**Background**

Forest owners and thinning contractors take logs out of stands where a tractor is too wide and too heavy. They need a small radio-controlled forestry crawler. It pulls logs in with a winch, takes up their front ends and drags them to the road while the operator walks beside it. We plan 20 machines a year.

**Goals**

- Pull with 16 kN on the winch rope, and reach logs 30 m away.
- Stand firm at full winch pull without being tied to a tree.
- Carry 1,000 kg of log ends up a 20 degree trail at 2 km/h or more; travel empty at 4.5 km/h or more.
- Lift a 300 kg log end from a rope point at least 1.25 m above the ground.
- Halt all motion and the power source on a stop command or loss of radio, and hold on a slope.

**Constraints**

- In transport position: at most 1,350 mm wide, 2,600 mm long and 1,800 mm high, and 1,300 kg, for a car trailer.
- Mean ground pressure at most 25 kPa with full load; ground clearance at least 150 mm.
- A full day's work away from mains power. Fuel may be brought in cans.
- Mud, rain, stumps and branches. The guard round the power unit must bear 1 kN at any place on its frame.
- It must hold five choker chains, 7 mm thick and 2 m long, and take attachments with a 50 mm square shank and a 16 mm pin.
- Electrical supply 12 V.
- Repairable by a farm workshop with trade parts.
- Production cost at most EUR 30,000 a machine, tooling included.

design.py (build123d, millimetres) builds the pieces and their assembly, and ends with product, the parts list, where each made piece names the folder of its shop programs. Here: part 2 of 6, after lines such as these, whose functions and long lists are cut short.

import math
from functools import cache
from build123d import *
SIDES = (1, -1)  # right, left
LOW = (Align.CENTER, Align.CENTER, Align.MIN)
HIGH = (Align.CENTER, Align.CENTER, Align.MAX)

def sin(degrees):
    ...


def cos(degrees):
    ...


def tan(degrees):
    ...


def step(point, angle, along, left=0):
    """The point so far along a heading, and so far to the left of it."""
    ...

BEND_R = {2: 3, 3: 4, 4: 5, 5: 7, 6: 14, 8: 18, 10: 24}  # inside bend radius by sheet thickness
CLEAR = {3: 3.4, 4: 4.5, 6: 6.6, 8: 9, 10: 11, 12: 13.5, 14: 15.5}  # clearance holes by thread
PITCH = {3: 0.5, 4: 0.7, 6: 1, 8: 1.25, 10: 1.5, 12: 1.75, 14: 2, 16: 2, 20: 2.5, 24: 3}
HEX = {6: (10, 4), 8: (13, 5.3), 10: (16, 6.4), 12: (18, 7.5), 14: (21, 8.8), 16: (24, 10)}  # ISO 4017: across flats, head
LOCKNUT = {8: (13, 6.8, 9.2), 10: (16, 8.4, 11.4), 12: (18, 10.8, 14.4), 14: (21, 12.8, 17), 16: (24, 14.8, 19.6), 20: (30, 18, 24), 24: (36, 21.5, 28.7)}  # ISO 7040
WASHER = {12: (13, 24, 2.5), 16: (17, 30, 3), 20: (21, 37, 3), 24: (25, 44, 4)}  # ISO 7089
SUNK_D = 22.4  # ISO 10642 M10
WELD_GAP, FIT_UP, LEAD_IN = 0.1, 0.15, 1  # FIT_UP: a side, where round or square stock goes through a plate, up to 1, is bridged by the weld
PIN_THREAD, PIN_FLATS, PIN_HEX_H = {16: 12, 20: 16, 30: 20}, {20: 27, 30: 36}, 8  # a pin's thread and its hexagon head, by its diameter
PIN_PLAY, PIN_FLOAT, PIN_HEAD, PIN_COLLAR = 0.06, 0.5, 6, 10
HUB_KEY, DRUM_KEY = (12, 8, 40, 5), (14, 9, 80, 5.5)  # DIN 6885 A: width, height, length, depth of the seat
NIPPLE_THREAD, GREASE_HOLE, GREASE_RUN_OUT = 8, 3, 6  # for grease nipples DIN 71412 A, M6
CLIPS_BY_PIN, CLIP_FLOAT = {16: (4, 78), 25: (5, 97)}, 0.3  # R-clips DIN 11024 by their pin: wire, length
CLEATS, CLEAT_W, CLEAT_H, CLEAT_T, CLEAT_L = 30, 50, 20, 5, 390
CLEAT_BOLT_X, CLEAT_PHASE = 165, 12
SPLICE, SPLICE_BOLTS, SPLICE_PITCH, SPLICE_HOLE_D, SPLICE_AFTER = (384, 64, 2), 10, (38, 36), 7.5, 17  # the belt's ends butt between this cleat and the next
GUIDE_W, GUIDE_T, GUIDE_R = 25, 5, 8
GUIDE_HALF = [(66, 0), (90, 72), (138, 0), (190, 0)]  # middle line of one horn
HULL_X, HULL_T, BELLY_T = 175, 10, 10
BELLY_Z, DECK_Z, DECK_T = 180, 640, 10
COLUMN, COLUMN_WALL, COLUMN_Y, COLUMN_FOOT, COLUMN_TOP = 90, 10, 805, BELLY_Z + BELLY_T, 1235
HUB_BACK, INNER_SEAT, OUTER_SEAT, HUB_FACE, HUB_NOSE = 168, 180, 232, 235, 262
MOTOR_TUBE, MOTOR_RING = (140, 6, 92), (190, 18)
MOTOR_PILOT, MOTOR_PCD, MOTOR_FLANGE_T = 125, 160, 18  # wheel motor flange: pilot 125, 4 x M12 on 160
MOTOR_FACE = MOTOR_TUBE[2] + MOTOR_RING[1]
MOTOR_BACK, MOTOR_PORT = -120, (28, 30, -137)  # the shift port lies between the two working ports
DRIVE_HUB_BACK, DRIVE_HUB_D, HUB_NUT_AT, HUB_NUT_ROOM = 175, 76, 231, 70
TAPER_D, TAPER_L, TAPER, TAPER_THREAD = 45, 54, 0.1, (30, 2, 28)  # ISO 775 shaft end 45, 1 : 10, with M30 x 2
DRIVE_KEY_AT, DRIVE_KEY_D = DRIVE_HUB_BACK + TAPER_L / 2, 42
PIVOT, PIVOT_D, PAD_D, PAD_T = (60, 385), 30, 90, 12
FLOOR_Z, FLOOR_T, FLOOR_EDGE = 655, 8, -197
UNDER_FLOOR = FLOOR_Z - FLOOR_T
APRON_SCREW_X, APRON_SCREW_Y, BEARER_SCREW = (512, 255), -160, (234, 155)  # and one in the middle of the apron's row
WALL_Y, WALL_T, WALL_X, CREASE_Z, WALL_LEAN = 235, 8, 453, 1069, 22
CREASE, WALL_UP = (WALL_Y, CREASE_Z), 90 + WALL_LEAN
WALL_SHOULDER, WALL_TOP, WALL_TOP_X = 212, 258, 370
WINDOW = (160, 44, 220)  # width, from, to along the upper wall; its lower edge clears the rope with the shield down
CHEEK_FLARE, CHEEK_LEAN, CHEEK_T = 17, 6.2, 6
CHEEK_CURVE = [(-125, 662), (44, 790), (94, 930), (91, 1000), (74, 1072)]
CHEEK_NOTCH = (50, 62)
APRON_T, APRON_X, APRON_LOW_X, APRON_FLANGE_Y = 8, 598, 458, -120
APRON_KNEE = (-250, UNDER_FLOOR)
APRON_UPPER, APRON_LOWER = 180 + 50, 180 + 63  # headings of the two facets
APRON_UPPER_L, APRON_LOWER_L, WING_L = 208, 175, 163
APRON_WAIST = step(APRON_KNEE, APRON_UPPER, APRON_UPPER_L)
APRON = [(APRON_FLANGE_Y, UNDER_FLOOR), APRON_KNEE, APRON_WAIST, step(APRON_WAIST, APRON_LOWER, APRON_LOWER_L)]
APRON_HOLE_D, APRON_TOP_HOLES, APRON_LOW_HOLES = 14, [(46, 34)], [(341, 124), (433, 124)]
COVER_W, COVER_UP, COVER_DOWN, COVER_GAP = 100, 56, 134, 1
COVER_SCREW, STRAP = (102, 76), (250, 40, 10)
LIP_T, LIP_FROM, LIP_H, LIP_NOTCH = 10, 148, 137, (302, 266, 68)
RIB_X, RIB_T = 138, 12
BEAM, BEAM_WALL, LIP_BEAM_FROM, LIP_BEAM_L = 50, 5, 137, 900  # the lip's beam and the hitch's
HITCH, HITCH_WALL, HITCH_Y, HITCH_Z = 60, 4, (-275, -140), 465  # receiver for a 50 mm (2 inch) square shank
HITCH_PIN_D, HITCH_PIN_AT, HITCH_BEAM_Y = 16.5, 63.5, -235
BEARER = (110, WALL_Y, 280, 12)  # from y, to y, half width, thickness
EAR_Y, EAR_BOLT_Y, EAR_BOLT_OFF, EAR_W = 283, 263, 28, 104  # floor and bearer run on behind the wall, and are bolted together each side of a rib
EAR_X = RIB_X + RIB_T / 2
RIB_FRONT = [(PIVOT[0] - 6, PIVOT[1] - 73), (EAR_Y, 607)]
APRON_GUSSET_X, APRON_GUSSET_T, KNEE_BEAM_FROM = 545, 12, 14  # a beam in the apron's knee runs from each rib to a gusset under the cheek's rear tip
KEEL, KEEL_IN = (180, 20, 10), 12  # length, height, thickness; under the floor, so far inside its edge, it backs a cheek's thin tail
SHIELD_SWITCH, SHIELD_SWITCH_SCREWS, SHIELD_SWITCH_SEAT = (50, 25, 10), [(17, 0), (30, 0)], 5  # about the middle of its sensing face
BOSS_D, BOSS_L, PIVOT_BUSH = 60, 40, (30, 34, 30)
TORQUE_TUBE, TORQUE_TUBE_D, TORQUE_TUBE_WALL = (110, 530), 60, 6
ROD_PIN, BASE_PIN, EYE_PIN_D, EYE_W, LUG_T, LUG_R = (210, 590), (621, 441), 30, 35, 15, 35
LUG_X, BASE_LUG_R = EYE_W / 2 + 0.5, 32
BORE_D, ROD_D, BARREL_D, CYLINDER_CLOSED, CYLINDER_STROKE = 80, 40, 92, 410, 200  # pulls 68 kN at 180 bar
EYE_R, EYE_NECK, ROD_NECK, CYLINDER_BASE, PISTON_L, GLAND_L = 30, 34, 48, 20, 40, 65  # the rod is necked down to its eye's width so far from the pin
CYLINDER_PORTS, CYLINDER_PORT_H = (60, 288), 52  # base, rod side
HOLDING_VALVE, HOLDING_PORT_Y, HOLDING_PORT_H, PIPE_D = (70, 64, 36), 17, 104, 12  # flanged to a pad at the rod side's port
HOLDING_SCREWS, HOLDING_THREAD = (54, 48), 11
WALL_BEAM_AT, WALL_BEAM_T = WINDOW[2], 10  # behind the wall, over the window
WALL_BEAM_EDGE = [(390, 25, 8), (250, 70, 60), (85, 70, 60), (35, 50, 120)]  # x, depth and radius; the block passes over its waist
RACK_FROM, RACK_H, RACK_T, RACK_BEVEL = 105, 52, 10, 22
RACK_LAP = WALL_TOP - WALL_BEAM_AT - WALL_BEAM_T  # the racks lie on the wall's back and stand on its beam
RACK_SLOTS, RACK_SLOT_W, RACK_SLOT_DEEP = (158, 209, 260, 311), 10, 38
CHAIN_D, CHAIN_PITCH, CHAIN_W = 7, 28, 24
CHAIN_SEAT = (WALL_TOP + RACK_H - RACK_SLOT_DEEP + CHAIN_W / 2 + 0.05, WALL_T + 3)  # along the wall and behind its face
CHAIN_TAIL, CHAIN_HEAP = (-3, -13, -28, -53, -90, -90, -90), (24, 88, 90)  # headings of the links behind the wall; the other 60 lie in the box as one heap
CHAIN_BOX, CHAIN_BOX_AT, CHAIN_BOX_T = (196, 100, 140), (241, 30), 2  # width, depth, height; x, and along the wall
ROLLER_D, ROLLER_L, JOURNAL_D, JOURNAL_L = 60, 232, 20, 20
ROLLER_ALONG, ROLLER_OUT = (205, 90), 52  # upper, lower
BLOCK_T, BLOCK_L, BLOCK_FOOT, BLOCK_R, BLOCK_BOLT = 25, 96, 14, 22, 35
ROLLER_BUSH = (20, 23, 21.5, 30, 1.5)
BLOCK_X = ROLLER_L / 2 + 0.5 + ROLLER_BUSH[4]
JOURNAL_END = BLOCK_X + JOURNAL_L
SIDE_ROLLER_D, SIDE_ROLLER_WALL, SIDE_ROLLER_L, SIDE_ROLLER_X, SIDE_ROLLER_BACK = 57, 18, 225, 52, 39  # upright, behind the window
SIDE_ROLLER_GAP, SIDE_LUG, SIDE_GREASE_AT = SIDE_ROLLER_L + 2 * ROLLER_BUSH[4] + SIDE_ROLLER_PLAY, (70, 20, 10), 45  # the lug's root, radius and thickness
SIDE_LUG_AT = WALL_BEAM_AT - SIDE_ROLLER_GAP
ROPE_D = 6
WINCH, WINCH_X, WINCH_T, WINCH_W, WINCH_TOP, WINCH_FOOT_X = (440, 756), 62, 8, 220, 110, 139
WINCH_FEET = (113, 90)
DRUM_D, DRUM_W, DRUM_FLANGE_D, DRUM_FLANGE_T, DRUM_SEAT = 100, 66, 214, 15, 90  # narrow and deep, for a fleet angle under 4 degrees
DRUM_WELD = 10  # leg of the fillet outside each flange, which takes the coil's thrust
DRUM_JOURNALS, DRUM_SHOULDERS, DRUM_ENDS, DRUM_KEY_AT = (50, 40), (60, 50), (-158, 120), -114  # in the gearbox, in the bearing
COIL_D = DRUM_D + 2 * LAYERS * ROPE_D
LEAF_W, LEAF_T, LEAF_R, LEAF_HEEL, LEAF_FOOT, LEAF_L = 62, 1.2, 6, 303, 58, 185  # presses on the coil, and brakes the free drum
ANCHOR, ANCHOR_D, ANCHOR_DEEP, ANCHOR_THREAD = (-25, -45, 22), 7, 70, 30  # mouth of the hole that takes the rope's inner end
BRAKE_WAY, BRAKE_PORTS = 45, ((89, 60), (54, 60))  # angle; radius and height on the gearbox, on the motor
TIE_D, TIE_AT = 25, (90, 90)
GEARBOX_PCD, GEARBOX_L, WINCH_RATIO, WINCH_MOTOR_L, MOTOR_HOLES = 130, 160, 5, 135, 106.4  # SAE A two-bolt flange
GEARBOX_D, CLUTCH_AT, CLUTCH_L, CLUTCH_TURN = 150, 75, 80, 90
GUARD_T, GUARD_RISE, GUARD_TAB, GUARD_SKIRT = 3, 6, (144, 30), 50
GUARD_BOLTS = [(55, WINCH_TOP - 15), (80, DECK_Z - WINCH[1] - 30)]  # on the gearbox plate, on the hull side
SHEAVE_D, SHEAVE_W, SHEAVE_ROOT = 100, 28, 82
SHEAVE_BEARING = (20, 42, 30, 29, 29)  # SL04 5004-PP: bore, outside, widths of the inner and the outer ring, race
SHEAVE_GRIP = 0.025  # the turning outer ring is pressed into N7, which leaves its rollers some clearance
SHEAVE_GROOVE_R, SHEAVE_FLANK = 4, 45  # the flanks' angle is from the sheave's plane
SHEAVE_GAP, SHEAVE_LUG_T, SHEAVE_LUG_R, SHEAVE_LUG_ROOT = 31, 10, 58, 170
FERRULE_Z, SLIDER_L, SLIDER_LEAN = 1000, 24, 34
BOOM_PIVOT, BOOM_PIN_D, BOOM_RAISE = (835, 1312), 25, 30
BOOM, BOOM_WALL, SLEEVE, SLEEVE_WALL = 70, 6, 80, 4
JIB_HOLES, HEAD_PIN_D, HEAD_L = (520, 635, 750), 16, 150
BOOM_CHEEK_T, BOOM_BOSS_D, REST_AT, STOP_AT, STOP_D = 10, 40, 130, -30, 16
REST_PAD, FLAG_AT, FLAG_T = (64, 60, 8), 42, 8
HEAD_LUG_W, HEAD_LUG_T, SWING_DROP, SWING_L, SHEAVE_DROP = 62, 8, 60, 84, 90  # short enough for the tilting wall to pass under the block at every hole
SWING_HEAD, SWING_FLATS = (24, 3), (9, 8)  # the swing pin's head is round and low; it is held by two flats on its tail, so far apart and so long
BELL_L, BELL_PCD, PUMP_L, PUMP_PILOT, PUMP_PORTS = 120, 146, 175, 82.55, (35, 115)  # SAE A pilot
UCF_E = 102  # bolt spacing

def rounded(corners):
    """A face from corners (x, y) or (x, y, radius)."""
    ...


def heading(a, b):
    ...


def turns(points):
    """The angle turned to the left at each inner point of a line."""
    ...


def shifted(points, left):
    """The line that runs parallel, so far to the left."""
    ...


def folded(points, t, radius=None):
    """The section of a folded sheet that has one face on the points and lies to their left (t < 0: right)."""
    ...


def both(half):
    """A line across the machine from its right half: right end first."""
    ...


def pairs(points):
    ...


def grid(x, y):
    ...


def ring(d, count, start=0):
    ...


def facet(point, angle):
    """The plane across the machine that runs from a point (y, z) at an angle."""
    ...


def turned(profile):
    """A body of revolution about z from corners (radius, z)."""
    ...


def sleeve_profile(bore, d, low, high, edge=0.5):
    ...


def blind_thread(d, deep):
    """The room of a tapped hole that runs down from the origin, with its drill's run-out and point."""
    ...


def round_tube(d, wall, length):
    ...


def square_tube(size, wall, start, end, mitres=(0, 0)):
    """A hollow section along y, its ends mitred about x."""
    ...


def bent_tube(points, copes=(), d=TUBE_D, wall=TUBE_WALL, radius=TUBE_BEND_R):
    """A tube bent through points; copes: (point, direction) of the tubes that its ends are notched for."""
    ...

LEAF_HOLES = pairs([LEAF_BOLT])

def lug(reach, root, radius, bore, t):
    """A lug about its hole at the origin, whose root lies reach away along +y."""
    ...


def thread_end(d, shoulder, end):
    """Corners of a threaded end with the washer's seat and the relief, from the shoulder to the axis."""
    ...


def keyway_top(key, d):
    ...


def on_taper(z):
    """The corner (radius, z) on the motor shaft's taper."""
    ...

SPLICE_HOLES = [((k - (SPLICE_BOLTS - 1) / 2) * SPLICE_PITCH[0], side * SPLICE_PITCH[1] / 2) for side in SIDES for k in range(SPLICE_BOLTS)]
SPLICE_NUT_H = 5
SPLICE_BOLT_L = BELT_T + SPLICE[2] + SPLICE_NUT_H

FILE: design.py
def make_splice_plate():
    """The inner plates of the belt's fastener as one strip, with their flush bolts"""
    with BuildPart() as plate:
        with BuildSketch():
            RectangleRounded(*SPLICE[:2], 8)
        extrude(amount=SPLICE[2])
        with Locations(*SPLICE_HOLES):
            Cylinder(3, SPLICE_BOLT_L, align=HIGH)
    return plate.part


def make_splice_cover():
    """The outer plates as one strip, with their nuts"""
    with BuildPart() as cover:
        with BuildSketch():
            RectangleRounded(*SPLICE[:2], 8)
        extrude(amount=SPLICE[2])
        with Locations(*SPLICE_HOLES):
            add(hexagon(HEX[6][0], SPLICE[2] + SPLICE_NUT_H))
            Hole(3)
    return cover.part


def make_cleat():
    with BuildPart() as cleat:
        with BuildSketch(Plane.XZ):
            Trapezoid(CLEAT_L, CLEAT_H, 45, align=(Align.CENTER, Align.MIN))
        extrude(amount=CLEAT_W / 2, both=True)
        with Locations((0, 0, CLEAT_T)):
            Box(CLEAT_L, CLEAT_W - 2 * CLEAT_T, CLEAT_H, align=LOW, mode=Mode.SUBTRACT)
        with Locations(*pairs([(CLEAT_BOLT_X, 0)])):
            Hole(CLEAR[8] / 2)
    return cleat.part


GUIDE = both(GUIDE_HALF[::-1])[::-1]


def make_guide():
    with BuildPart() as guide:
        with BuildSketch(Plane.XZ):
            add(folded(shifted(GUIDE, -GUIDE_T / 2), GUIDE_T, GUIDE_R - GUIDE_T / 2))
        extrude(amount=GUIDE_W / 2, both=True)
        with Locations(*pairs([(CLEAT_BOLT_X, 0)])):
            Hole(CLEAR[8] / 2)
    return guide.part


def key_seat(key, d, at):
    """The room of a key in a shaft along z, on its +x side."""
    wide, high, long, deep = key
    with BuildPart() as seat:
        with BuildSketch(Plane.YZ.offset(d / 2 - deep)), Locations((0, at)):
            SlotOverall(long, wide, rotation=90)
        extrude(amount=high)
    return seat.part


def make_key():
    return key_seat(HUB_KEY, DRIVE_KEY_D, 0)


def make_track_motor():
    top = MOTOR_FACE + MOTOR_FLANGE_T
    with BuildPart() as motor:
        add(turned([(0, MOTOR_BACK), (57, MOTOR_BACK), (59, MOTOR_BACK + 2), (59, -20), (54, -20), (54, 10), (60, 10), (60, MOTOR_FACE - 14), (MOTOR_PILOT / 2 - 1, MOTOR_FACE - 14), (MOTOR_PILOT / 2 - 0.03, MOTOR_FACE - 13),
                    (MOTOR_PILOT / 2 - 0.03, MOTOR_FACE), (MOTOR_RING[0] / 2 - 3, MOTOR_FACE), (MOTOR_RING[0] / 2 - 3, top), (58, top), (52, DRIVE_HUB_BACK - 7), (25.05, DRIVE_HUB_BACK - 7), (25.05, 110), (35.05, 110), (35.05, 20), (0, 20)]))
        with Locations((0, 0, MOTOR_BACK)):
            Box(86, 44, 34, align=HIGH)  # counterbalance valve
        with Locations(*[Location((side * MOTOR_PORT[0], MOTOR_PORT[1], MOTOR_PORT[2]), (90, 0, 0)) for side in SIDES]):
            Cylinder(11, 16, align=LOW)  # G1/2 hose adapters
        with Locations(Location((0, *MOTOR_PORT[1:]), (90, 0, 0))):
            Cylinder(7, 16, align=LOW)  # G1/4 shift port
        with Locations(*ring(MOTOR_PCD, 4, 45)):
            Cylinder(CLEAR[12] / 2, 2 * HUB_NOSE, mode=Mode.SUBTRACT)
    return motor.part


def make_track_motor_shaft():
    shoulder, r = DRIVE_HUB_BACK + TAPER_L, TAPER_THREAD[0] / 2
    end = shoulder + TAPER_THREAD[2]
    with BuildPart() as shaft:
        add(turned([(0, 20.1), (35, 20.1), (35, 109.9), (25, 109.9), (25, DRIVE_HUB_BACK - 4), (TAPER_D / 2, DRIVE_HUB_BACK - 4), on_taper(DRIVE_HUB_BACK), on_taper(shoulder), (r, shoulder), (r, end - 1), (r - 1, end), (0, end)]))
        add(key_seat(HUB_KEY, DRIVE_KEY_D, DRIVE_KEY_AT), mode=Mode.SUBTRACT)
    return shaft.part


# ==== shield

def cheek_x(y, z):
    """Half the shield's width over the cheeks."""
    return WALL_X + (WALL_Y - y) * tan(CHEEK_FLARE) - (z - FLOOR_Z) * tan(CHEEK_LEAN)


UPPER_FACET, LOWER_FACET, UPPER_WALL = facet(APRON_KNEE, APRON_UPPER), facet(APRON_WAIST, APRON_LOWER), facet(CREASE, WALL_UP)
APRON_SCREWS, BEARER_SCREWS = [*pairs([(x, APRON_SCREW_Y) for x in APRON_SCREW_X]), (0, APRON_SCREW_Y)], pairs([BEARER_SCREW])
EAR_BOLTS = pairs([(EAR_X + way * EAR_BOLT_OFF, EAR_BOLT_Y) for way in SIDES])


def ear(root):
    """The corners of the right ear, from its outer side, on an edge at y = root."""
    outer, inner = EAR_X + EAR_W / 2, EAR_X - EAR_W / 2
    return [(outer, root, 10), (outer, EAR_Y, 15), (inner, EAR_Y, 15), (inner, root, 10)]


def make_apron():
    outer = BEND_R[APRON_T] + APRON_T
    knee, waist = [outer * tan(turn / 2) for turn in turns(APRON)]
    far = APRON_X + 10
    with BuildPart() as apron:
        with BuildSketch(Plane.YZ):
            add(folded(APRON, APRON_T))
        extrude(amount=APRON_X, both=True)
        for side in SIDES:
            with BuildSketch(Plane.XY.offset(UNDER_FLOOR)):
                add(rounded([(side * cheek_x(APRON_FLANGE_Y, FLOOR_Z), APRON_FLANGE_Y), (side * far, APRON_FLANGE_Y), (side * APRON_X, APRON_KNEE[0] + knee + 2)]))
            extrude(amount=APRON_T + 1, both=True, mode=Mode.SUBTRACT)
            with BuildSketch(UPPER_FACET):
                add(rounded([(side * APRON_X, WING_L), (side * far, WING_L), (side * far, 500), (side * APRON_LOW_X, 500), (side * APRON_LOW_X, APRON_UPPER_L - waist - 2)]))
            extrude(amount=80, both=True, mode=Mode.SUBTRACT)
        with BuildSketch(Plane.YZ):
            add(folded(shifted(cover_line(COVER_GAP), -2), APRON_T + 4, 10))
        extrude(amount=COVER_W / 2 + COVER_GAP, both=True, mode=Mode.SUBTRACT)
        for plane, holes in ((UPPER_FACET, APRON_TOP_HOLES), (LOWER_FACET, APRON_LOW_HOLES)):
            with Locations(plane), Locations(*pairs(holes)):
                Cylinder(APRON_HOLE_D / 2, 2 * APRON_T + 2, mode=Mode.SUBTRACT)
        with Locations(*COVER_SCREW_PLACES):
            CounterSinkHole(CLEAR[10] / 2, SUNK_D / 2, APRON_T + 1, 90)
        with Locations(*[(x, y, UNDER_FLOOR) for x, y in APRON_SCREWS]):
            Hole(CLEAR[10] / 2, APRON_T + 1)
    return apron.part


COVER_SCREW_PLACES = [LOWER_FACET.location * Location((x, y, 0), (180, 0, 0)) for x, y in pairs([COVER_SCREW])]


def cover_line(gap=0):
    return [step(APRON_WAIST, APRON_UPPER, -COVER_UP - gap), APRON_WAIST, step(APRON_WAIST, APRON_LOWER, COVER_DOWN + gap)]


def make_hitch_cover():
    with BuildPart() as cover:
        with BuildSketch(Plane.YZ):
            add(folded(cover_line(), APRON_T))
        extrude(amount=COVER_W / 2, both=True)
    return cover.part


def make_cover_strap():
    with BuildPart() as strap:
        with BuildSketch():
            RectangleRounded(*STRAP[:2], 8)
        extrude(amount=STRAP[2])
        with Locations(*pairs([(COVER_SCREW[0], 0)])):
            Hole(5)
    return strap.part


def make_lip():
    wide, narrow, deep = LIP_NOTCH
    with BuildPart() as lip:
        with BuildSketch():
            add(rounded(both([(APRON_LOW_X, 0), (APRON_LOW_X, LIP_H, 8), (wide / 2, LIP_H, 8), (narrow / 2, LIP_H - deep, 6)])))
        extrude(amount=-LIP_T)
    return lip.part


def make_rib():
    inside, under, fit = shifted(APRON, APRON_T), UNDER_FLOOR - BEARER[3], BEND_R[APRON_T] + 2
    round_beam = [step(APRON_WAIST, APRON_LOWER, LIP_BEAM_FROM + down, APRON_T + back) for down, back in ((0, 0), (0, BEAM), (BEAM, BEAM), (BEAM, BEAM + 18))]
    with BuildPart() as rib:
        with BuildSketch(Plane.YZ):
            add(rounded([(APRON_FLANGE_Y + 1, UNDER_FLOOR), (APRON_FLANGE_Y + 1, inside[0][1]), (*inside[1], fit), (*inside[2], fit), *round_beam, (-270, 410, 150), (-150, 505, 100),
                         (*RIB_FRONT[0], 50), (*RIB_FRONT[1], 30), (EAR_Y, under), (BEARER[0] - 1, under), (BEARER[0] - 1, UNDER_FLOOR)]))
            with Locations(PIVOT):
                Circle(BOSS_D / 2 + FIT_UP, mode=Mode.SUBTRACT)
        extrude(amount=RIB_T)
    return rib.part


def make_apron_gusset():
    """Closes the knee beam's end, and holds up the apron's flange."""
    flange, knee = shifted(APRON, APRON_T)[:2]
    round_beam = [step(APRON_KNEE, APRON_UPPER, KNEE_BEAM_FROM + down, APRON_T + back) for down, back in ((BEAM + 20, 0), (BEAM + 5, BEAM + 5), (0, BEAM + 5))]
    with BuildPart() as gusset:
        with BuildSketch(Plane.YZ):
            add(rounded([flange, (*knee, BEND_R[APRON_T] + 2), round_beam[0], (*round_beam[1], 8), (*round_beam[2], 40), (flange[0], flange[1] - 12, 5)]))
        extrude(amount=APRON_GUSSET_T / 2, both=True)
    return gusset.part


KNEE_BEAM_X = (RIB_X + RIB_T, APRON_GUSSET_X - APRON_GUSSET_T / 2)


def make_knee_beam():
    return square_tube(BEAM, BEAM_WALL, *KNEE_BEAM_X)


def make_shield_switch():
    """Lies on the hull's side, and senses the rib's face 5 mm over it."""
    long, wide, high = SHIELD_SWITCH
    with BuildPart() as switch:
        with BuildSketch(), Locations(((long - wide) / 2, 0)):
            RectangleRounded(long, wide, 3)
        extrude(amount=high)
        with Locations(*[(x, y, high) for x, y in SHIELD_SWITCH_SCREWS]):
            CounterBoreHole(CLEAR[4] / 2, 4, high - SHIELD_SWITCH_SEAT)
    return switch.part


def make_lip_beam():
    return square_tube(BEAM, BEAM_WALL, -LIP_BEAM_L / 2, LIP_BEAM_L / 2)


def make_hitch_beam():
    return square_tube(BEAM, BEAM_WALL, -RIB_X, RIB_X)


def make_hitch_tube():
    with BuildPart() as receiver:
        add(square_tube(HITCH, HITCH_WALL, *HITCH_Y))
        with Locations((0, HITCH_Y[0] + HITCH_PIN_AT)):
            Cylinder(HITCH_PIN_D / 2, 2 * HITCH, rotation=(0, 90, 0), mode=Mode.SUBTRACT)
    return receiver.part


def make_bearer():
    start, end, half, t = BEARER
    with BuildPart() as bearer:
        with BuildSketch():
            add(rounded(both([(half, start, 15), (half, end, 15), *ear(end)])))
        extrude(amount=-t)
        with Locations(*BEARER_SCREWS):
            Hole(CLEAR[10] / 2)
        with Locations(*EAR_BOLTS):
            Hole(CLEAR[12] / 2)
    return bearer.part


def make_pivot_boss():
    return turned(sleeve_profile(PIVOT_BUSH[1], BOSS_D, 0, BOSS_L, 1))


def make_torque_tube():
    return round_tube(TORQUE_TUBE_D, TORQUE_TUBE_WALL, 2 * RIB_X)


def make_tilt_lever():
    under, (y, z) = UNDER_FLOOR - BEARER[3], TORQUE_TUBE
    with BuildPart() as lever:
        with BuildSketch(Plane.YZ):
            add(rounded([(BEARER[0] + 5, under), (y - 62, z - 15, 45), (y, z - 62, 45), (ROD_PIN[0] + LUG_R + 3, ROD_PIN[1] - 25, LUG_R), (ROD_PIN[0] + LUG_R - 5, under)]))
            with Locations(TORQUE_TUBE):
                Circle(TORQUE_TUBE_D / 2 + FIT_UP, mode=Mode.SUBTRACT)
            with Locations(ROD_PIN):
                Circle(EYE_PIN_D / 2, mode=Mode.SUBTRACT)
        extrude(amount=LUG_T)
    return lever.part


def make_floor():
    with BuildPart() as floor:
        with BuildSketch():
            add(rounded(both([*[(cheek_x(y, FLOOR_Z), y, 3) for y in (FLOOR_EDGE, WALL_Y + WALL_T)], *ear(WALL_Y + WALL_T)])))
            with Locations(*EAR_BOLTS):
                Circle(CLEAR[12] / 2, mode=Mode.SUBTRACT)
        extrude(amount=-FLOOR_T)
        with Locations(*APRON_SCREWS, *BEARER_SCREWS):
            CounterSinkHole(CLEAR[10] / 2, SUNK_D / 2, counter_sink_angle=90)
    return floor.part


def make_floor_keel():
    long, high, t = KEEL
    with BuildPart() as keel:
        with BuildSketch(Plane.YZ):
            add(rounded([(0, 0), (0, -8), (25, -high, 20), (110, -high, 20), (long, -5), (long, 0)]))
        extrude(amount=t / 2, both=True)
    return keel.part


KEEL_Y = APRON_FLANGE_Y + 4
BLOCK_BOLTS = pairs([(BLOCK_X + BLOCK_T / 2, along + way * BLOCK_BOLT) for along in ROLLER_ALONG for way in SIDES])  # the top pair screws into the racks


def make_wall():
    with BuildPart() as wall:
        with BuildSketch(Plane.XZ.offset(-WALL_Y)):
            add(rounded(both([(WALL_X, FLOOR_Z), (cheek_x(*CREASE), CREASE_Z)])))
        extrude(amount=-WALL_T)
    return wall.part


def make_upper_wall():
    """From the crease, where it is butt-welded on the wall; the seam's groove opens to the back."""
    with BuildPart() as wall:
        with BuildSketch():
            add(rounded(both([(cheek_x(*CREASE), 0), (cheek_x(*step(CREASE, WALL_UP, WALL_SHOULDER)), WALL_SHOULDER + 3), (WALL_TOP_X, WALL_TOP)])))
            with Locations((0, (WINDOW[1] + WINDOW[2]) / 2)):
                RectangleRounded(WINDOW[0], WINDOW[2] - WINDOW[1], 8, mode=Mode.SUBTRACT)
            with Locations(*BLOCK_BOLTS):
                Circle(CLEAR[10] / 2, mode=Mode.SUBTRACT)
        extrude(amount=-WALL_T)
    return wall.part


def cheek_plane(side):
    """The plane of a cheek's outer face; x runs rearward along the floor."""
    return Plane((side * WALL_X, WALL_Y, FLOOR_Z), x_dir=(side * tan(CHEEK_FLARE), -1, 0), z_dir=(-1, -side * tan(CHEEK_FLARE), -side * tan(CHEEK_LEAN)))


def make_cheek():
    flat = lambda y, z: tuple(cheek_plane(1).to_local_coords(Vector(cheek_x(y, z), y, z)))[:2]
    curve, foot, top = [flat(*p) for p in CHEEK_CURVE], FLOOR_Z + 0.7, step(CREASE, WALL_UP, WALL_SHOULDER)
    with BuildPart() as cheek:
        with BuildSketch():
            with BuildLine():
                ThreePointArc(*curve[:3])
                ThreePointArc(*curve[2:])
                Polyline(curve[-1], flat(top[0] - 14, top[1] - 3), flat(*top), flat(*step(CREASE, WALL_UP, CHEEK_NOTCH[1])), flat(WALL_Y - CHEEK_NOTCH[0], CREASE_Z - 4),
                         flat(WALL_Y, CREASE_Z - 4), flat(WALL_Y, foot), flat(CHEEK_CURVE[0][0], foot), curve[0])
            make_face()
        extrude(amount=CHEEK_T, dir=(0, 0, 1))
    return cheek.part


def make_rack():
    with BuildPart() as rack:
        with BuildSketch():
            add(rounded([(RACK_FROM, -RACK_LAP), (WALL_TOP_X, -RACK_LAP), (WALL_TOP_X, RACK_H - RACK_BEVEL, 4), (WALL_TOP_X - RACK_BEVEL, RACK_H, 4), (RACK_FROM, RACK_H, 4)]))
            with Locations(*[(x, RACK_H) for x in RACK_SLOTS]):
                SlotOverall(2 * RACK_SLOT_DEEP, RACK_SLOT_W, rotation=90, mode=Mode.SUBTRACT)
        extrude(amount=RACK_T / 2, both=True)
        with Locations((BLOCK_BOLTS[0][0], BLOCK_BOLTS[0][1] - WALL_TOP)):
            Hole(5)
    return rack.part


def make_wall_beam():
    """Carries the racks' pull to the cheeks, and holds the side rollers' pins; y runs back from the wall's face."""
    with BuildPart() as beam:
        with BuildSketch():
            add(rounded(both([(WALL_BEAM_EDGE[0][0], WALL_T), *[(x, WALL_T + deep, radius) for x, deep, radius in WALL_BEAM_EDGE]])))
            with Locations(*pairs([(SIDE_ROLLER_X, SIDE_ROLLER_BACK)])):
                Circle(JOURNAL_D / 2, mode=Mode.SUBTRACT)
        extrude(amount=WALL_BEAM_T)
    return beam.part


def make_roller_lug():
    """Its root meets the upright wall just under the crease."""
    root, radius, t = SIDE_LUG
    return lug(SIDE_ROLLER_BACK - (WALL_T + SIDE_LUG_AT * sin(WALL_LEAN)) / cos(WALL_LEAN), root, radius, JOURNAL_D, t)


def make_chain_box():
    """Open at the top, with the wall as its fourth side; water runs out at its corners."""
    (wide, deep, high), t = CHAIN_BOX, CHAIN_BOX_T
    corner = BEND_R[t] + t + 1
    with BuildPart() as box:
        with BuildSketch(Plane.XY.offset(corner)):
            add(folded(both([(wide / 2, 0), (wide / 2, deep)]), t))
        extrude(amount=high - corner)
        with BuildSketch(Plane.YZ):
            add(folded([(0, 0), (deep, 0), (deep, high)], t))
        extrude(amount=wide / 2 - corner, both=True)
    return box.part


def make_roller_block():
    with BuildPart() as block:
        with BuildSketch(Plane.YZ):
            add(rounded(both([(BLOCK_L / 2, 0), (BLOCK_L / 2, BLOCK_FOOT, 3), (BLOCK_R, BLOCK_FOOT, 4), (BLOCK_R, ROLLER_OUT)])))
            with Locations((0, ROLLER_OUT)):
                Circle(BLOCK_R)
                Circle(ROLLER_BUSH[1] / 2, mode=Mode.SUBTRACT)
        extrude(amount=BLOCK_T / 2, both=True)
        with Locations((0, BLOCK_BOLT, 0), (0, -BLOCK_BOLT, 0)):
            Hole(CLEAR[10] / 2)
    return block.part


def grease_way(deep):
    """The room of a nipple's thread at the origin, and of the way that runs down from it and comes out toward +x, so deep."""
    core, floor = (6 - PITCH[6]) / 2, deep + GREASE_RUN_OUT
    with BuildPart() as way:
        add(turned([(0, 0), (3, 0), (3, -NIPPLE_THREAD), (core, -NIPPLE_THREAD), (core, core / tan(59) - floor), (0, -floor)]))
        with Locations((0, 0, -deep)):
            Cylinder(GREASE_HOLE / 2, JOURNAL_D, rotation=(0, 90, 0), align=LOW)
    return way.part


def make_roller():
    journal, r, barrel = JOURNAL_D / 2 - PIN_PLAY / 2, ROLLER_D / 2, ROLLER_L / 2
    half = [(r, barrel - 2), (r - 2, barrel), (journal, barrel), (journal, JOURNAL_END - 1), (journal - 1, JOURNAL_END), (0, JOURNAL_END)]
    with BuildPart() as roller:
        add(turned([*half, *[(r, -z) for r, z in half[::-1]]]))
        with Locations(Pos(0, 0, JOURNAL_END), Location((0, 0, -JOURNAL_END), (180, 0, 0))):
            add(grease_way(JOURNAL_L / 2), mode=Mode.SUBTRACT)
    return roller.part


def make_side_roller():
    seat, deep = ROLLER_BUSH[1] / 2, ROLLER_BUSH[2]
    with BuildPart() as roller:
        add(round_tube(SIDE_ROLLER_D, SIDE_ROLLER_WALL, SIDE_ROLLER_L))
        with Locations(Pos(0, 0, SIDE_ROLLER_L), Rot(180, 0, 0)):
            add(turned([(0, 0), (seat, 0), (seat, -deep), (0, -deep - seat / tan(59))]), mode=Mode.SUBTRACT)
    return roller.part


def make_grease_nipple():
    with BuildPart() as nipple:
        add(turned([(0, 0), (3, 0), (3, -4.9), (2.4, -5.5), (0, -5.5)]))
        add(hexagon(7, 3), rotation=(0, 0, 30))
        add(turned([(0, 3), (3, 3), (2.45, 4.4), (2.45, 5.8), (3.25, 6.8), (3.25, 7.9), (1.6, 10.5), (0, 10.5)]))
        with Locations((0, 0, 10.5)):
            Cylinder(1, 1, mode=Mode.SUBTRACT)
            with Locations((0, 0, -0.9)):
                Sphere(0.9)  # the ball that closes it
        with Locations((0, 0, 3)):
            Cylinder(1.25, 8.5, align=HIGH, mode=Mode.SUBTRACT)
    return nipple.part


def make_bush(bore, d, length):
    return turned(sleeve_profile(bore, d, 0, length, 0.4))


def make_roller_bush():
    bore, d, length, flange, t = ROLLER_BUSH
    return turned([(bore / 2, t - length), (d / 2 - 0.3, t - length), (d / 2, t - length + 0.6), (d / 2, 0), (flange / 2, 0), (flange / 2, t), (bore / 2, t)])


def wire_loop(straight, width, d):
    """A closed link in the xz plane that runs from the origin down -z."""
    with BuildPart() as link:
        with BuildSketch(Plane.XZ), Locations((0, -straight / 2)):
            SlotCenterToCenter(straight, width, rotation=90)
            SlotCenterToCenter(straight, width - 2 * d, rotation=90, mode=Mode.SUBTRACT)
        extrude(amount=d / 2, both=True)
        fillet(link.faces().filter_by(Axis.Y).edges(), 0.42 * d)
    return link.part


def hook_body(radius, throat, t, drop, neck, tip):
    """A forged hook in the xz plane, hanging from the origin and open toward +x; its tip ends at that angle."""
    edge, back, bowl = t / 5, (0, -drop), (radius * 0.14, 3 - drop)
    nape, chin = step(back, math.degrees(math.acos(-neck / radius)), radius), step(bowl, math.degrees(math.acos((neck - bowl[0]) / throat)), throat)
    with BuildPart() as hook:
        with BuildSketch(Plane.XZ) as outline:
            with BuildLine():
                Polyline(chin, (neck, 10), (-neck, 10), nape)
                ThreePointArc(nape, step(back, 270, radius), step(back, tip, radius))
                Line(step(back, tip, radius), step(bowl, tip, throat))
                ThreePointArc(step(bowl, tip, throat), step(bowl, 180, throat), chin)
            make_face()
            fillet(outline.vertices(), edge + 0.5)
        extrude(amount=t / 2, both=True)
        fillet(hook.faces().filter_by(Axis.Y).edges(), edge)
    return hook.part


def clevis_hook():
    """About its pin, on which the chain's last link hangs; its back is ribbed round a thinner web."""
    radius, t, drop, neck = 33, 15, 34, 14
    with BuildPart() as hook:
        add(hook_body(radius, 15, t, drop, neck, 25))
        with BuildSketch(*[Plane.XZ.offset(side * t / 2) for side in SIDES]) as web:
            with Locations(Location((2, 1 - drop), 32)):
                Circle(radius - 5)
                Circle(radius - 13, mode=Mode.SUBTRACT)
                Rectangle(2 * radius, 2 * radius, align=(Align.MIN, Align.CENTER), mode=Mode.SUBTRACT)
            fillet(web.vertices(), 3)
        extrude(amount=3, both=True, mode=Mode.SUBTRACT)
        Box(CHAIN_D + 2, 2 * t, 21, mode=Mode.SUBTRACT)
        Cylinder(4, 2 * neck + 2, rotation=(0, 90, 0))
    return hook.part

def make_choker(links, hook_turn):
    """A choker chain about the link that lies in the rack: so many links and the hook hang down, and its tail runs over the wall's beam into the box."""
    straight, reach = CHAIN_PITCH - CHAIN_W + 2 * CHAIN_D, CHAIN_W - 2 * CHAIN_D + 0.8
    link, out = wire_loop(straight, CHAIN_W, CHAIN_D), WALL_UP + 90
    at = lambda point, way, turn: Location((0, *point), (way + 90, 0, 0)) * Rot(0, 0, turn)
    places, point = [at(step((0, 0), out, -straight / 2), out, 90)], step((0, 0), out, straight / 2)
    for k in range(links):
        point = step(point, 270, reach)
        places.append(at(point, 270, 90 * k))
        point = step(point, 270, straight)
    tail = step((0, 0), out, -straight / 2)
    for k, way in enumerate(CHAIN_TAIL):
        tail = step(tail, way, reach)
        places.append(at(tail, way, 90 * k))
        tail = step(tail, way, straight)
    with BuildPart() as chain:
        with Locations(Location((0, *step((0, 0), WALL_UP, CHAIN_BOX_AT[1] + CHAIN_BOX_T - CHAIN_SEAT[0], CHAIN_SEAT[1] - WALL_T - CHAIN_BOX[1] / 2)), (WALL_LEAN, 0, 0))):
            Box(*CHAIN_HEAP, align=LOW)
        fillet(chain.edges(), CHAIN_D)
        with Locations(*places):
            add(link)
        with Locations(Location((0, point[0], point[1] - 1.6), (0, 0, hook_turn))):
            add(clevis_hook())
    return chain.part


def make_slider():
    """A keyhole slider: its barrel runs on the rope, and a choker chain is hung in its slot; a raised rim runs round its plate."""
    plate, t = Plane((0, -8, SLIDER_L - 6), x_dir=(1, 0, 0), z_dir=(0, -cos(SLIDER_LEAN), sin(SLIDER_LEAN))), 10
    with BuildPart() as slider:
        with BuildSketch(plate):
            add(rounded(both([(10, 0, 4), (27, -40, 40), (22, -84, 18)])))
        extrude(amount=t / 2, both=True)
        fillet(slider.faces().filter_by(plate).edges(), 2)
        with BuildSketch(*[plate.offset(side * t / 2) for side in SIDES]):
            add(rounded(both([(11, -16, 4), (21.5, -41, 35), (17.5, -79, 13)])))
        extrude(amount=2, both=True, mode=Mode.SUBTRACT)
        with BuildSketch(plate):
            with Locations((0, -38)):
                Circle(14)
            with Locations((0, -56)):
                SlotOverall(36, CHAIN_D + 2, rotation=90)
        extrude(amount=t, both=True, mode=Mode.SUBTRACT)
        Cylinder(13, SLIDER_L, align=LOW)
        Hole(ROPE_D / 2 + 1)
    return slider.part


def make_rope_eye():
    with BuildPart() as eye:
        Cylinder(8, 36, align=HIGH)  # pressed ferrule
        with Locations((0, 0, -48)):
            add(wire_loop(12, 32, 7))  # thimble
    return eye.part


def make_rope_hook():
    with BuildPart() as hook:
        with Locations((0, 0, -8)):
            Torus(12, 4.5, rotation=(90, 0, 0))
        with Locations((0, 0, -29)):
            add(hook_body(28, 13, 15, 38, 8, 15))
    return hook.part


def make_hook_latch():
    """Pinned at the hook's neck, and sprung against its tip."""
    with BuildPart() as latch:
        with Locations(Location((15, 0, -46), (0, -28, 0))):
            Box(5, 17, 36)
        fillet(latch.edges(), 1.5)
        add(make_rope_hook(), mode=Mode.SUBTRACT)
    return latch.part


def eye_end(x, way):
    with BuildPart() as end:
        with BuildSketch(Plane.XZ), Locations((x, 0)):
            Circle(EYE_R)
            with Locations((way * EYE_NECK / 2, 0)):
                Rectangle(EYE_NECK, ROD_D + 8)
            Circle(EYE_PIN_D / 2 + 0.1, mode=Mode.SUBTRACT)
        extrude(amount=EYE_W / 2, both=True)
    return end.part


BORE_FROM = EYE_NECK + CYLINDER_BASE
VALVE_PAD = Pos(CYLINDER_PORTS[1], 0, CYLINDER_PORT_H)


def make_cylinder_barrel():
    r, bore, guide, gland = BARREL_D / 2, BORE_D / 2, ROD_D / 2 + 0.05, BORE_FROM + PISTON_L + CYLINDER_STROKE
    front = gland + GLAND_L
    with BuildPart() as barrel:
        with Locations(VALVE_PAD):
            Box(*HOLDING_VALVE[:2], 22, align=HIGH)
            with Locations(*grid(*HOLDING_SCREWS)):
                Cylinder(3, HOLDING_THREAD, align=HIGH, mode=Mode.SUBTRACT)
        with Locations(Rot(0, 90, 0)):
            Cylinder(r - 1, front, align=LOW, mode=Mode.SUBTRACT)
        with Locations((CYLINDER_PORTS[0], 0, CYLINDER_PORT_H)):
            Cylinder(13, 10, align=HIGH)  # G3/8 port
        with Locations(Rot(0, 90, 0)):
            add(turned([(0, EYE_NECK), (r - 3, EYE_NECK), (r, EYE_NECK + 3), (r, front - 3), (r - 3, front), (guide, front), (guide, gland), (bore, gland), (bore, BORE_FROM), (0, BORE_FROM)]))
        add(eye_end(0, 1))
    return barrel.part


def make_cylinder_rod():
    piston, r, neck, shoulder, end = BORE_D / 2 - 0.05, ROD_D / 2, EYE_W / 2 - 0.5, CYLINDER_CLOSED - ROD_NECK, CYLINDER_CLOSED - EYE_NECK + 2
    with BuildPart() as rod:
        with Locations(Rot(0, 90, 0)):
            add(turned([(0, BORE_FROM), (piston, BORE_FROM), (piston, BORE_FROM + PISTON_L), (r, BORE_FROM + PISTON_L), (r, shoulder), (neck, shoulder + r - neck), (neck, end), (0, end)]))
        add(eye_end(CYLINDER_CLOSED, -1))
    return rod.part


def make_holding_valve():
    """Shuts both ends of the cylinder with no hose between; a steel pipe leads to the base's port."""
    (base, rod), (long, _, high) = CYLINDER_PORTS, HOLDING_VALVE
    level = CYLINDER_PORT_H + 2 * PIPE_D
    with BuildPart() as valve:
        with Locations(VALVE_PAD):
            Box(*HOLDING_VALVE, align=LOW)
            with Locations(*grid(*HOLDING_SCREWS)):
                Hole(CLEAR[6] / 2)
        with Locations(*[(rod, side * HOLDING_PORT_Y, HOLDING_PORT_H) for side in SIDES]):
            Cylinder(11, HOLDING_PORT_H - CYLINDER_PORT_H - high, align=HIGH)  # hose adapters
        add(bent_tube([(rod - long / 2, 0, level), (base, 0, level), (base, 0, CYLINDER_PORT_H)], d=PIPE_D, wall=1.5, radius=1.5 * PIPE_D))
    return valve.part


def pin_end(d, grip):
    thread = PIN_THREAD[d]
    return grip + PIN_FLOAT + WASHER[thread][2] + math.ceil(LOCKNUT[thread][2]) + 2


def pin_shank(d, grip, tail=0):
    """Corners of a pin that points to -z, from under its head; its locknut bears on the shoulder, so that the lugs aren't drawn together."""
    r, shoulder = (d - PIN_PLAY) / 2, grip + PIN_FLOAT
    return [(x, -z) for x, z in [(r, 0), (r, shoulder - 0.5), (r - 0.5, shoulder), *thread_end(PIN_THREAD[d], shoulder, pin_end(d, grip) + tail)]]


def pin_blank(d, grip):
    face, corner = PIN_FLATS[d] / 2 - 0.5, PIN_FLATS[d] / 2 / cos(30) + 0.1
    return turned([(0, PIN_HEX_H), (face, PIN_HEX_H), (corner, PIN_HEX_H - (corner - face) * tan(30)), (corner, 0), *pin_shank(d, grip)])


def pin(d, grip):
    """A spanner holds it by its hexagon head while the locknut is turned."""
    with BuildPart() as headed:
        add(pin_blank(d, grip))
        with BuildSketch():
            Circle(PIN_FLATS[d])
            RegularPolygon(PIN_FLATS[d] / 2, 6, major_radius=False, mode=Mode.SUBTRACT)
        extrude(amount=PIN_HEX_H, mode=Mode.SUBTRACT)
    return headed.part


# diameter and grip of each pin
PINS = {"Pivot pin": (PIVOT_D, 2 * (HULL_X + PAD_T)), "Cylinder pin": (EYE_PIN_D, 2 * (LUG_X + LUG_T)), "Sheave pin": (SHEAVE_BEARING[0], SHEAVE_GAP + 2 * SHEAVE_LUG_T),
        "Roller pin": (JOURNAL_D, WALL_BEAM_T + SIDE_ROLLER_GAP + SIDE_LUG[2]), "Swing pin": (HEAD_PIN_D, SWING_L + 2 + 2 * HEAD_LUG_T)}
# the pins that are set by hand, and kept by R-clips
HAND_PINS = {"Boom pin": (BOOM_PIN_D, COLUMN + 2 * BOOM_CHEEK_T), "Head pin": (HEAD_PIN_D, SLEEVE)}


def make_pivot_pin():
    return pin(*PINS["Pivot pin"])


def make_cylinder_pin():
    return pin(*PINS["Cylinder pin"])


def make_sheave_pin():
    return pin(*PINS["Sheave pin"])


def make_roller_pin():
    with BuildPart() as greased:
        add(pin(*PINS["Roller pin"]))
        with Locations((0, 0, PIN_HEX_H)):
            add(grease_way(SIDE_GREASE_AT), mode=Mode.SUBTRACT)
    return greased.part


def clip_hole(d, grip):
    """A hand pin's cross hole: its diameter, and how far it lies from the head."""
    wire = CLIPS_BY_PIN[d][0]
    return wire + 0.5, grip + wire / 2 + CLIP_FLOAT


def hand_pin(d, grip):
    """A headed pin that points to -z, with a chamfered nose that stands out far enough to be pushed."""
    (hole, at), r, head = clip_hole(d, grip), (d - PIN_PLAY) / 2, (d + PIN_COLLAR) / 2
    end = at + d
    with BuildPart() as plain:
        add(turned([(0, PIN_HEAD), (head - 1, PIN_HEAD), (head, PIN_HEAD - 1), (head, 0), (r, 0), (r, 3 - end), (r - 3, -end), (0, -end)]))
        with Locations((0, 0, -at)):
            Cylinder(hole / 2, 2 * d, rotation=(0, 90, 0), mode=Mode.SUBTRACT)
    return plain.part


def make_boom_pin():
    head = (BOOM_PIN_D + PIN_COLLAR) / 2
    with BuildPart() as handled:
        add(hand_pin(*HAND_PINS["Boom pin"]))
        Cylinder(head - 2, 22, align=LOW)
        with Locations((0, -38, 13)):
            Torus(38, 4)  # the handle hangs down
    return handled.part


def make_head_pin():
    return hand_pin(*HAND_PINS["Head pin"])


def make_r_clip(pin_d):
    """As it sits on a pin along z; its straight leg lies on the x axis."""
    d, length = CLIPS_BY_PIN[pin_d]
    grip, loop, bend, y = (pin_d + d) / 2, 2.4 * d, 2 * d, 3.2 * d
    x = math.sqrt((grip + bend) ** 2 - y ** 2)
    back = -x - math.sqrt((bend + loop) ** 2 - (y - loop) ** 2)
    f, g, tip = loop / (loop + bend), grip / (grip + bend), length + back - loop - d / 2
    with BuildPart() as clip:
        with BuildLine() as wire:
            Line((tip, 0), (back, 0))
            eye = TangentArc((back, 0), (back - f * (x + back), loop + f * (y - loop)), tangent=(-1, 0))
            waist = TangentArc(eye @ 1, (-g * x, g * y), tangent=eye % 1)
            seat = TangentArc(waist @ 1, (g * x, g * y), tangent=waist % 1)
            TangentArc(seat @ 1, (x + 0.77 * bend, y - 0.64 * bend), tangent=seat % 1)
        with BuildSketch(Plane((tip, 0, 0), z_dir=(-1, 0, 0))):
            Circle(d / 2)
        sweep(path=wire.line)
    return clip.part


LOAD_PIN_H = 32


def make_load_pin():
    """The boom's pivot; its flag keeps it in, and keeps its gauges in line with the load."""
    d, grip = HAND_PINS["Boom pin"]
    r, head = (d - PIN_PLAY) / 2, (d + PIN_COLLAR) / 2
    with BuildPart() as gauge:
        add(turned([(0, LOAD_PIN_H), (8, LOAD_PIN_H), (8, 18), (head, 18), (head, 0), (r, 0), (r, -grip - 2), (r - 2, -grip - 5), (0, -grip - 5)]))
        with BuildSketch(), Locations((-FLAG_AT / 2, 0)):
            SlotCenterToCenter(FLAG_AT, 24)
        extrude(amount=FLAG_T)
        with Locations((-FLAG_AT, 0)):
            Hole(CLEAR[8] / 2)
    return gauge.part


def swing_pin_blank():
    r, high = SWING_HEAD[0] / 2, SWING_HEAD[1]
    return turned([(0, high), (r - 3, high), (r, 1), (r, 0), *pin_shank(*PINS["Swing pin"], SWING_FLATS[1])])


def make_swing_pin():
    with BuildPart() as flatted:
        add(swing_pin_blank())
        with Locations((0, 0, -pin_end(*PINS["Swing pin"]))), GridLocations(0, 2 * SWING_FLATS[0], 1, 2):
            Box(HEAD_PIN_D, SWING_FLATS[0], SWING_FLATS[1], align=HIGH, mode=Mode.SUBTRACT)
    return flatted.part


# ==== winch, about the drum's axis

def winch_plate(bore, holes, hole_d):
    foot = DECK_Z - WINCH[1]
    with BuildPart() as plate:
        with BuildSketch(Plane.XZ):
            add(folded([(WINCH_X, WINCH_TOP), (WINCH_X, foot), (WINCH_FOOT_X, foot)], WINCH_T))
        extrude(amount=WINCH_W / 2, both=True)
        fillet(plate.edges().filter_by(Axis.X).group_by(Axis.Z)[-1], 15)
        with BuildSketch(Plane.YZ):
            Circle(bore / 2)
            with Locations(*holes):
                Circle(hole_d / 2)
            with Locations(*pairs([TIE_AT])):
                Circle(CLEAR[10] / 2)
        extrude(amount=WINCH_FOOT_X, mode=Mode.SUBTRACT)
        with Locations(*[(WINCH_FEET[0], side * WINCH_FEET[1], foot) for side in SIDES]):
            Hole(CLEAR[12] / 2)
    return plate.part


def make_gearbox_plate():
    with BuildPart() as plate:
        add(winch_plate(80, ring(GEARBOX_PCD, 6), CLEAR[10]))
        with Locations(Plane.YZ), Locations(*pairs(GUARD_BOLTS[:1])):
            Hole(4)
    return plate.part


def make_bearing_plate():
    return winch_plate(60, grid(UCF_E, UCF_E), CLEAR[14])


def make_winch_guard():
    """Lies over the drum and the bearing, from the gearbox plate to the hull's side."""
    left, top, (wide, high) = -WINCH_X - WINCH_T, WINCH_TOP + GUARD_RISE, GUARD_TAB
    with BuildPart() as guard:
        with BuildSketch(Plane.XZ):
            add(folded([(left, WINCH_TOP - high), (left, top), (HULL_X, top), (HULL_X, DECK_Z - WINCH[1] - GUARD_SKIRT)], GUARD_T))
        extrude(amount=WINCH_W / 2, both=True)
        with Locations(*[(left, side * WINCH_W / 2, WINCH_TOP) for side in SIDES]):
            Box(20, WINCH_W - wide, 3 * high, mode=Mode.SUBTRACT)  # room for the tie bolts
        with Locations(Plane.YZ), Locations(*pairs(GUARD_BOLTS)):
            Hole(CLEAR[8] / 2)
    return guard.part


def make_tie_bar():
    with BuildPart() as bar:
        Cylinder(TIE_D / 2, 2 * WINCH_X)
        with Locations(Pos(0, 0, WINCH_X), Location((0, 0, -WINCH_X), (180, 0, 0))):
            add(blind_thread(10, 28), mode=Mode.SUBTRACT)
    return bar.part


ANCHOR_SCREW = Location((-DRUM_D / 2, 0, ANCHOR[2]), (0, -90, 0))


def make_drum_core():
    seat, core = DRUM_SEAT / 2, DRUM_W / 2
    land = core + DRUM_FLANGE_T + DRUM_WELD + 2

    def half(k, shoulder):
        journal, r, end = DRUM_JOURNALS[k] / 2 - 0.01, DRUM_SHOULDERS[k] / 2, abs(DRUM_ENDS[k])
        return [(DRUM_D / 2, core), (seat, core), (seat, land), (r, land), (r, shoulder), (journal, shoulder), (journal, end - 1), (journal - 1, end), (0, end)]

    with BuildPart() as drum:
        add(turned([*half(1, WINCH_X + WINCH_T + 2), *[(r, -z) for r, z in half(0, WINCH_X + WINCH_T)[::-1]]]))
        with Locations((0, 0, DRUM_ENDS[1])):
            add(blind_thread(12, 30), mode=Mode.SUBTRACT)
        add(key_seat(DRUM_KEY, DRUM_JOURNALS[0], DRUM_KEY_AT), mode=Mode.SUBTRACT)
        with Locations(Location(ANCHOR, (90, 0, 0))):
            add(turned([(0, 5), (ANCHOR_D / 2, 5), (ANCHOR_D / 2, ANCHOR_D / 2 / tan(59) - ANCHOR_DEEP), (0, -ANCHOR_DEEP)]), mode=Mode.SUBTRACT)
        with Locations(ANCHOR_SCREW):
            add(blind_thread(10, ANCHOR_THREAD), mode=Mode.SUBTRACT)
    return drum.part


def make_drum_key():
    return key_seat(DRUM_KEY, DRUM_JOURNALS[0], 0)


def make_drum_flange():
    with BuildPart() as flange:
        with BuildSketch():
            Circle(DRUM_FLANGE_D / 2)
            Circle(DRUM_SEAT / 2 + FIT_UP, mode=Mode.SUBTRACT)
        extrude(amount=DRUM_FLANGE_T)
    return flange.part


def make_rope_coil():
    """35 m of rope in seven layers, with the end that is clamped in the core."""
    count, top = DRUM_W // ROPE_D, COIL_D / 2
    lay = [p for k in range(count) for p in ((top - 2, k * ROPE_D - DRUM_W / 2), (top, k * ROPE_D + 2 - DRUM_W / 2), (top, k * ROPE_D + 4 - DRUM_W / 2))]
    with BuildPart() as coil:
        add(turned([(DRUM_D / 2, -DRUM_W / 2), *lay, (top - 2, DRUM_W / 2), (DRUM_D / 2, DRUM_W / 2)]))
        with Locations(Location(ANCHOR, (90, 0, 0)) * Pos(0, 0, 5)):
            Cylinder(ROPE_D / 2, ANCHOR_DEEP, align=HIGH)
    return coil.part


def make_pressure_leaf():
    """Stands on the deck behind the drum and leans on the coil, between the flanges."""
    heel, drum = (LEAF_HEEL, 0), (WINCH[0], WINCH[1] - DECK_Z)
    lean = heading(heel, drum) + math.degrees(math.asin((COIL_D / 2 + LEAF_T) / math.dist(heel, drum)))
    with BuildPart() as leaf:
        with BuildSketch(Plane.YZ):
            add(folded([step(heel, 0, LEAF_FOOT), heel, step(heel, lean, LEAF_L)], -LEAF_T, LEAF_R))
        extrude(amount=LEAF_W / 2, both=True)
        with Locations(*LEAF_HOLES):
            Hole(CLEAR[8] / 2, 2 * LEAF_T)
    return leaf.part


def brake_port(k):
    """The mouth of the brake line's nipple on the gearbox (0) or the motor (1)."""
    radius, z = BRAKE_PORTS[k]
    return Rot(0, 0, BRAKE_WAY - 90 * k) * Location((radius, 0, z), (0, 90, 0))


CLUTCH_SEAT = Location((0, GEARBOX_D / 2 + 6, CLUTCH_AT), (-90, 0, 0))  # on the gearbox


def make_gearbox():
    """Stands on the plate at z = 0; the motor's flange is at its far end."""
    with BuildPart() as box:
        add(turned([(35.05, -5), (39.9, -5), (39.9, 0), (GEARBOX_D / 2, 0), (GEARBOX_D / 2, 105), (70, 110), (70, GEARBOX_L), (PUMP_PILOT / 2 + 0.03, GEARBOX_L), (PUMP_PILOT / 2 + 0.03, GEARBOX_L - 8),
                    (20.05, GEARBOX_L - 8), (20.05, 102), (52, 102), (52, 40), (35.05, 40)]))
        with Locations(CLUTCH_SEAT):
            Cylinder(16, 12, align=HIGH)
            Cylinder(8.05, 20, align=HIGH, mode=Mode.SUBTRACT)
        with Locations(brake_port(0)):
            Cylinder(7, 16, align=HIGH)
        with Locations(*ring(GEARBOX_PCD, 6)):
            Cylinder(5, 22, align=LOW, mode=Mode.SUBTRACT)
        with Locations(*[(x, y, GEARBOX_L) for x, y in ring(MOTOR_HOLES, 2, 90)]):
            Cylinder(6, 24, align=HIGH, mode=Mode.SUBTRACT)
    return box.part


def make_clutch_lever():
    """A quarter turn frees the gearbox's ring gear, and with it the drum."""
    with BuildPart() as lever:
        with Locations((0, 0, -20)):
            Cylinder(8, 50, align=LOW)
        with Locations(Location((0, 0, 22), (90, 0, 0))):
            Cylinder(5, CLUTCH_L, align=LOW)
            with Locations((0, 0, CLUTCH_L)):
                Sphere(13)
    return lever.part


def make_gearbox_carrier():
    deep, bore = -DRUM_ENDS[0] - WINCH_X - WINCH_T + 1, DRUM_JOURNALS[0] / 2
    with BuildPart() as carrier:
        add(turned([(bore, 0), (35, 0), (35, 40.1), (51, 40.1), (51, 101), (12.5, 101), (12.5, 95), (0, 95), (0, deep), (bore, deep)]))
        Box(keyway_top(DRUM_KEY, 2 * bore), DRUM_KEY[0], deep, align=(Align.MIN, Align.CENTER, Align.MIN), mode=Mode.SUBTRACT)
    return carrier.part


def make_gearbox_sun():
    with BuildPart() as sun:
        add(turned([(0, 95.1), (12, 95.1), (12, 102.5), (20, 102.5), (20, GEARBOX_L - 7.1), (12.5, GEARBOX_L - 7.1), (12.5, 110), (0, 110)]))
        with Locations((0, 0, 110)):
            Box(15.8, 8, GEARBOX_L, align=(Align.MIN, Align.CENTER, Align.MIN), mode=Mode.SUBTRACT)
    return sun.part


def two_bolt_flange(t):
    """SAE A flange on z = 0, with its pilot below."""
    with BuildPart() as flange:
        with BuildSketch():
            add(rounded([(MOTOR_HOLES / 2 + 20, 0, 14), (0, 62, 46), (-MOTOR_HOLES / 2 - 20, 0, 14), (0, -62, 46)]))
            SlotCenterToCenter(MOTOR_HOLES, 26)
        extrude(amount=t)
        Cylinder(PUMP_PILOT / 2 - 0.02, 6, align=HIGH)
    return flange.part


WINCH_PORTS = [(side * 18, 56, WINCH_MOTOR_L - 85) for side in SIDES]


def make_winch_motor():
    with BuildPart() as motor:
        add(two_bolt_flange(16))
        Cylinder(40, WINCH_MOTOR_L - 50, align=LOW)
        with Locations((0, 0, WINCH_MOTOR_L - 50)):
            Cylinder(43, 50, align=LOW)
        with Locations(*[Location(port, (90, 0, 0)) for port in WINCH_PORTS]):
            Cylinder(11, 26, align=LOW)
        with Locations(brake_port(1)):
            Cylinder(7, 16, align=HIGH)
        Cylinder(15.05, 120, mode=Mode.SUBTRACT)
        with Locations(*ring(MOTOR_HOLES, 2)):
            Hole(CLEAR[12] / 2, 17)
    return motor.part


def keyed_shaft(d, length, key, inside):
    """A unit's shaft with its key, pointing to -z from the unit's face."""
    with BuildPart() as shaft:
        add(turned([(0, inside - 0.1), (15, inside - 0.1), (15, -7), (d / 2 - 0.01, -7), (d / 2 - 0.01, 1 - length), (d / 2 - 1, -length), (0, -length)]))
        with Locations((0, 0, 3 - length)):
            Box(d / 2 + 0.38 * key, key, length - 16, align=(Align.MIN, Align.CENTER, Align.MIN))
    return shaft.part


def make_winch_motor_shaft():
    return keyed_shaft(25, 48, 8, 60)


def make_sheave():
    half, rim, root, r = SHEAVE_W / 2, SHEAVE_D / 2, SHEAVE_ROOT / 2, SHEAVE_GROOVE_R
    point, bore = root + r - r / sin(SHEAVE_FLANK), (SHEAVE_BEARING[1] - SHEAVE_GRIP) / 2
    side = [(bore, half - 0.5), (bore + 0.5, half), (rim - 1, half), (rim, half - 1), (rim, (rim - point) * tan(SHEAVE_FLANK))]
    return turned([*side, (point, 0, r), *[(a, -b) for a, b in side[::-1]]])


def make_sheave_ring():
    _, outside, _, wide, race = SHEAVE_BEARING
    return turned(sleeve_profile(race + 0.05, outside, -wide / 2, wide / 2))


def make_sheave_race():
    bore, _, wide, _, race = SHEAVE_BEARING
    return turned(sleeve_profile(bore, race, -wide / 2, wide / 2))
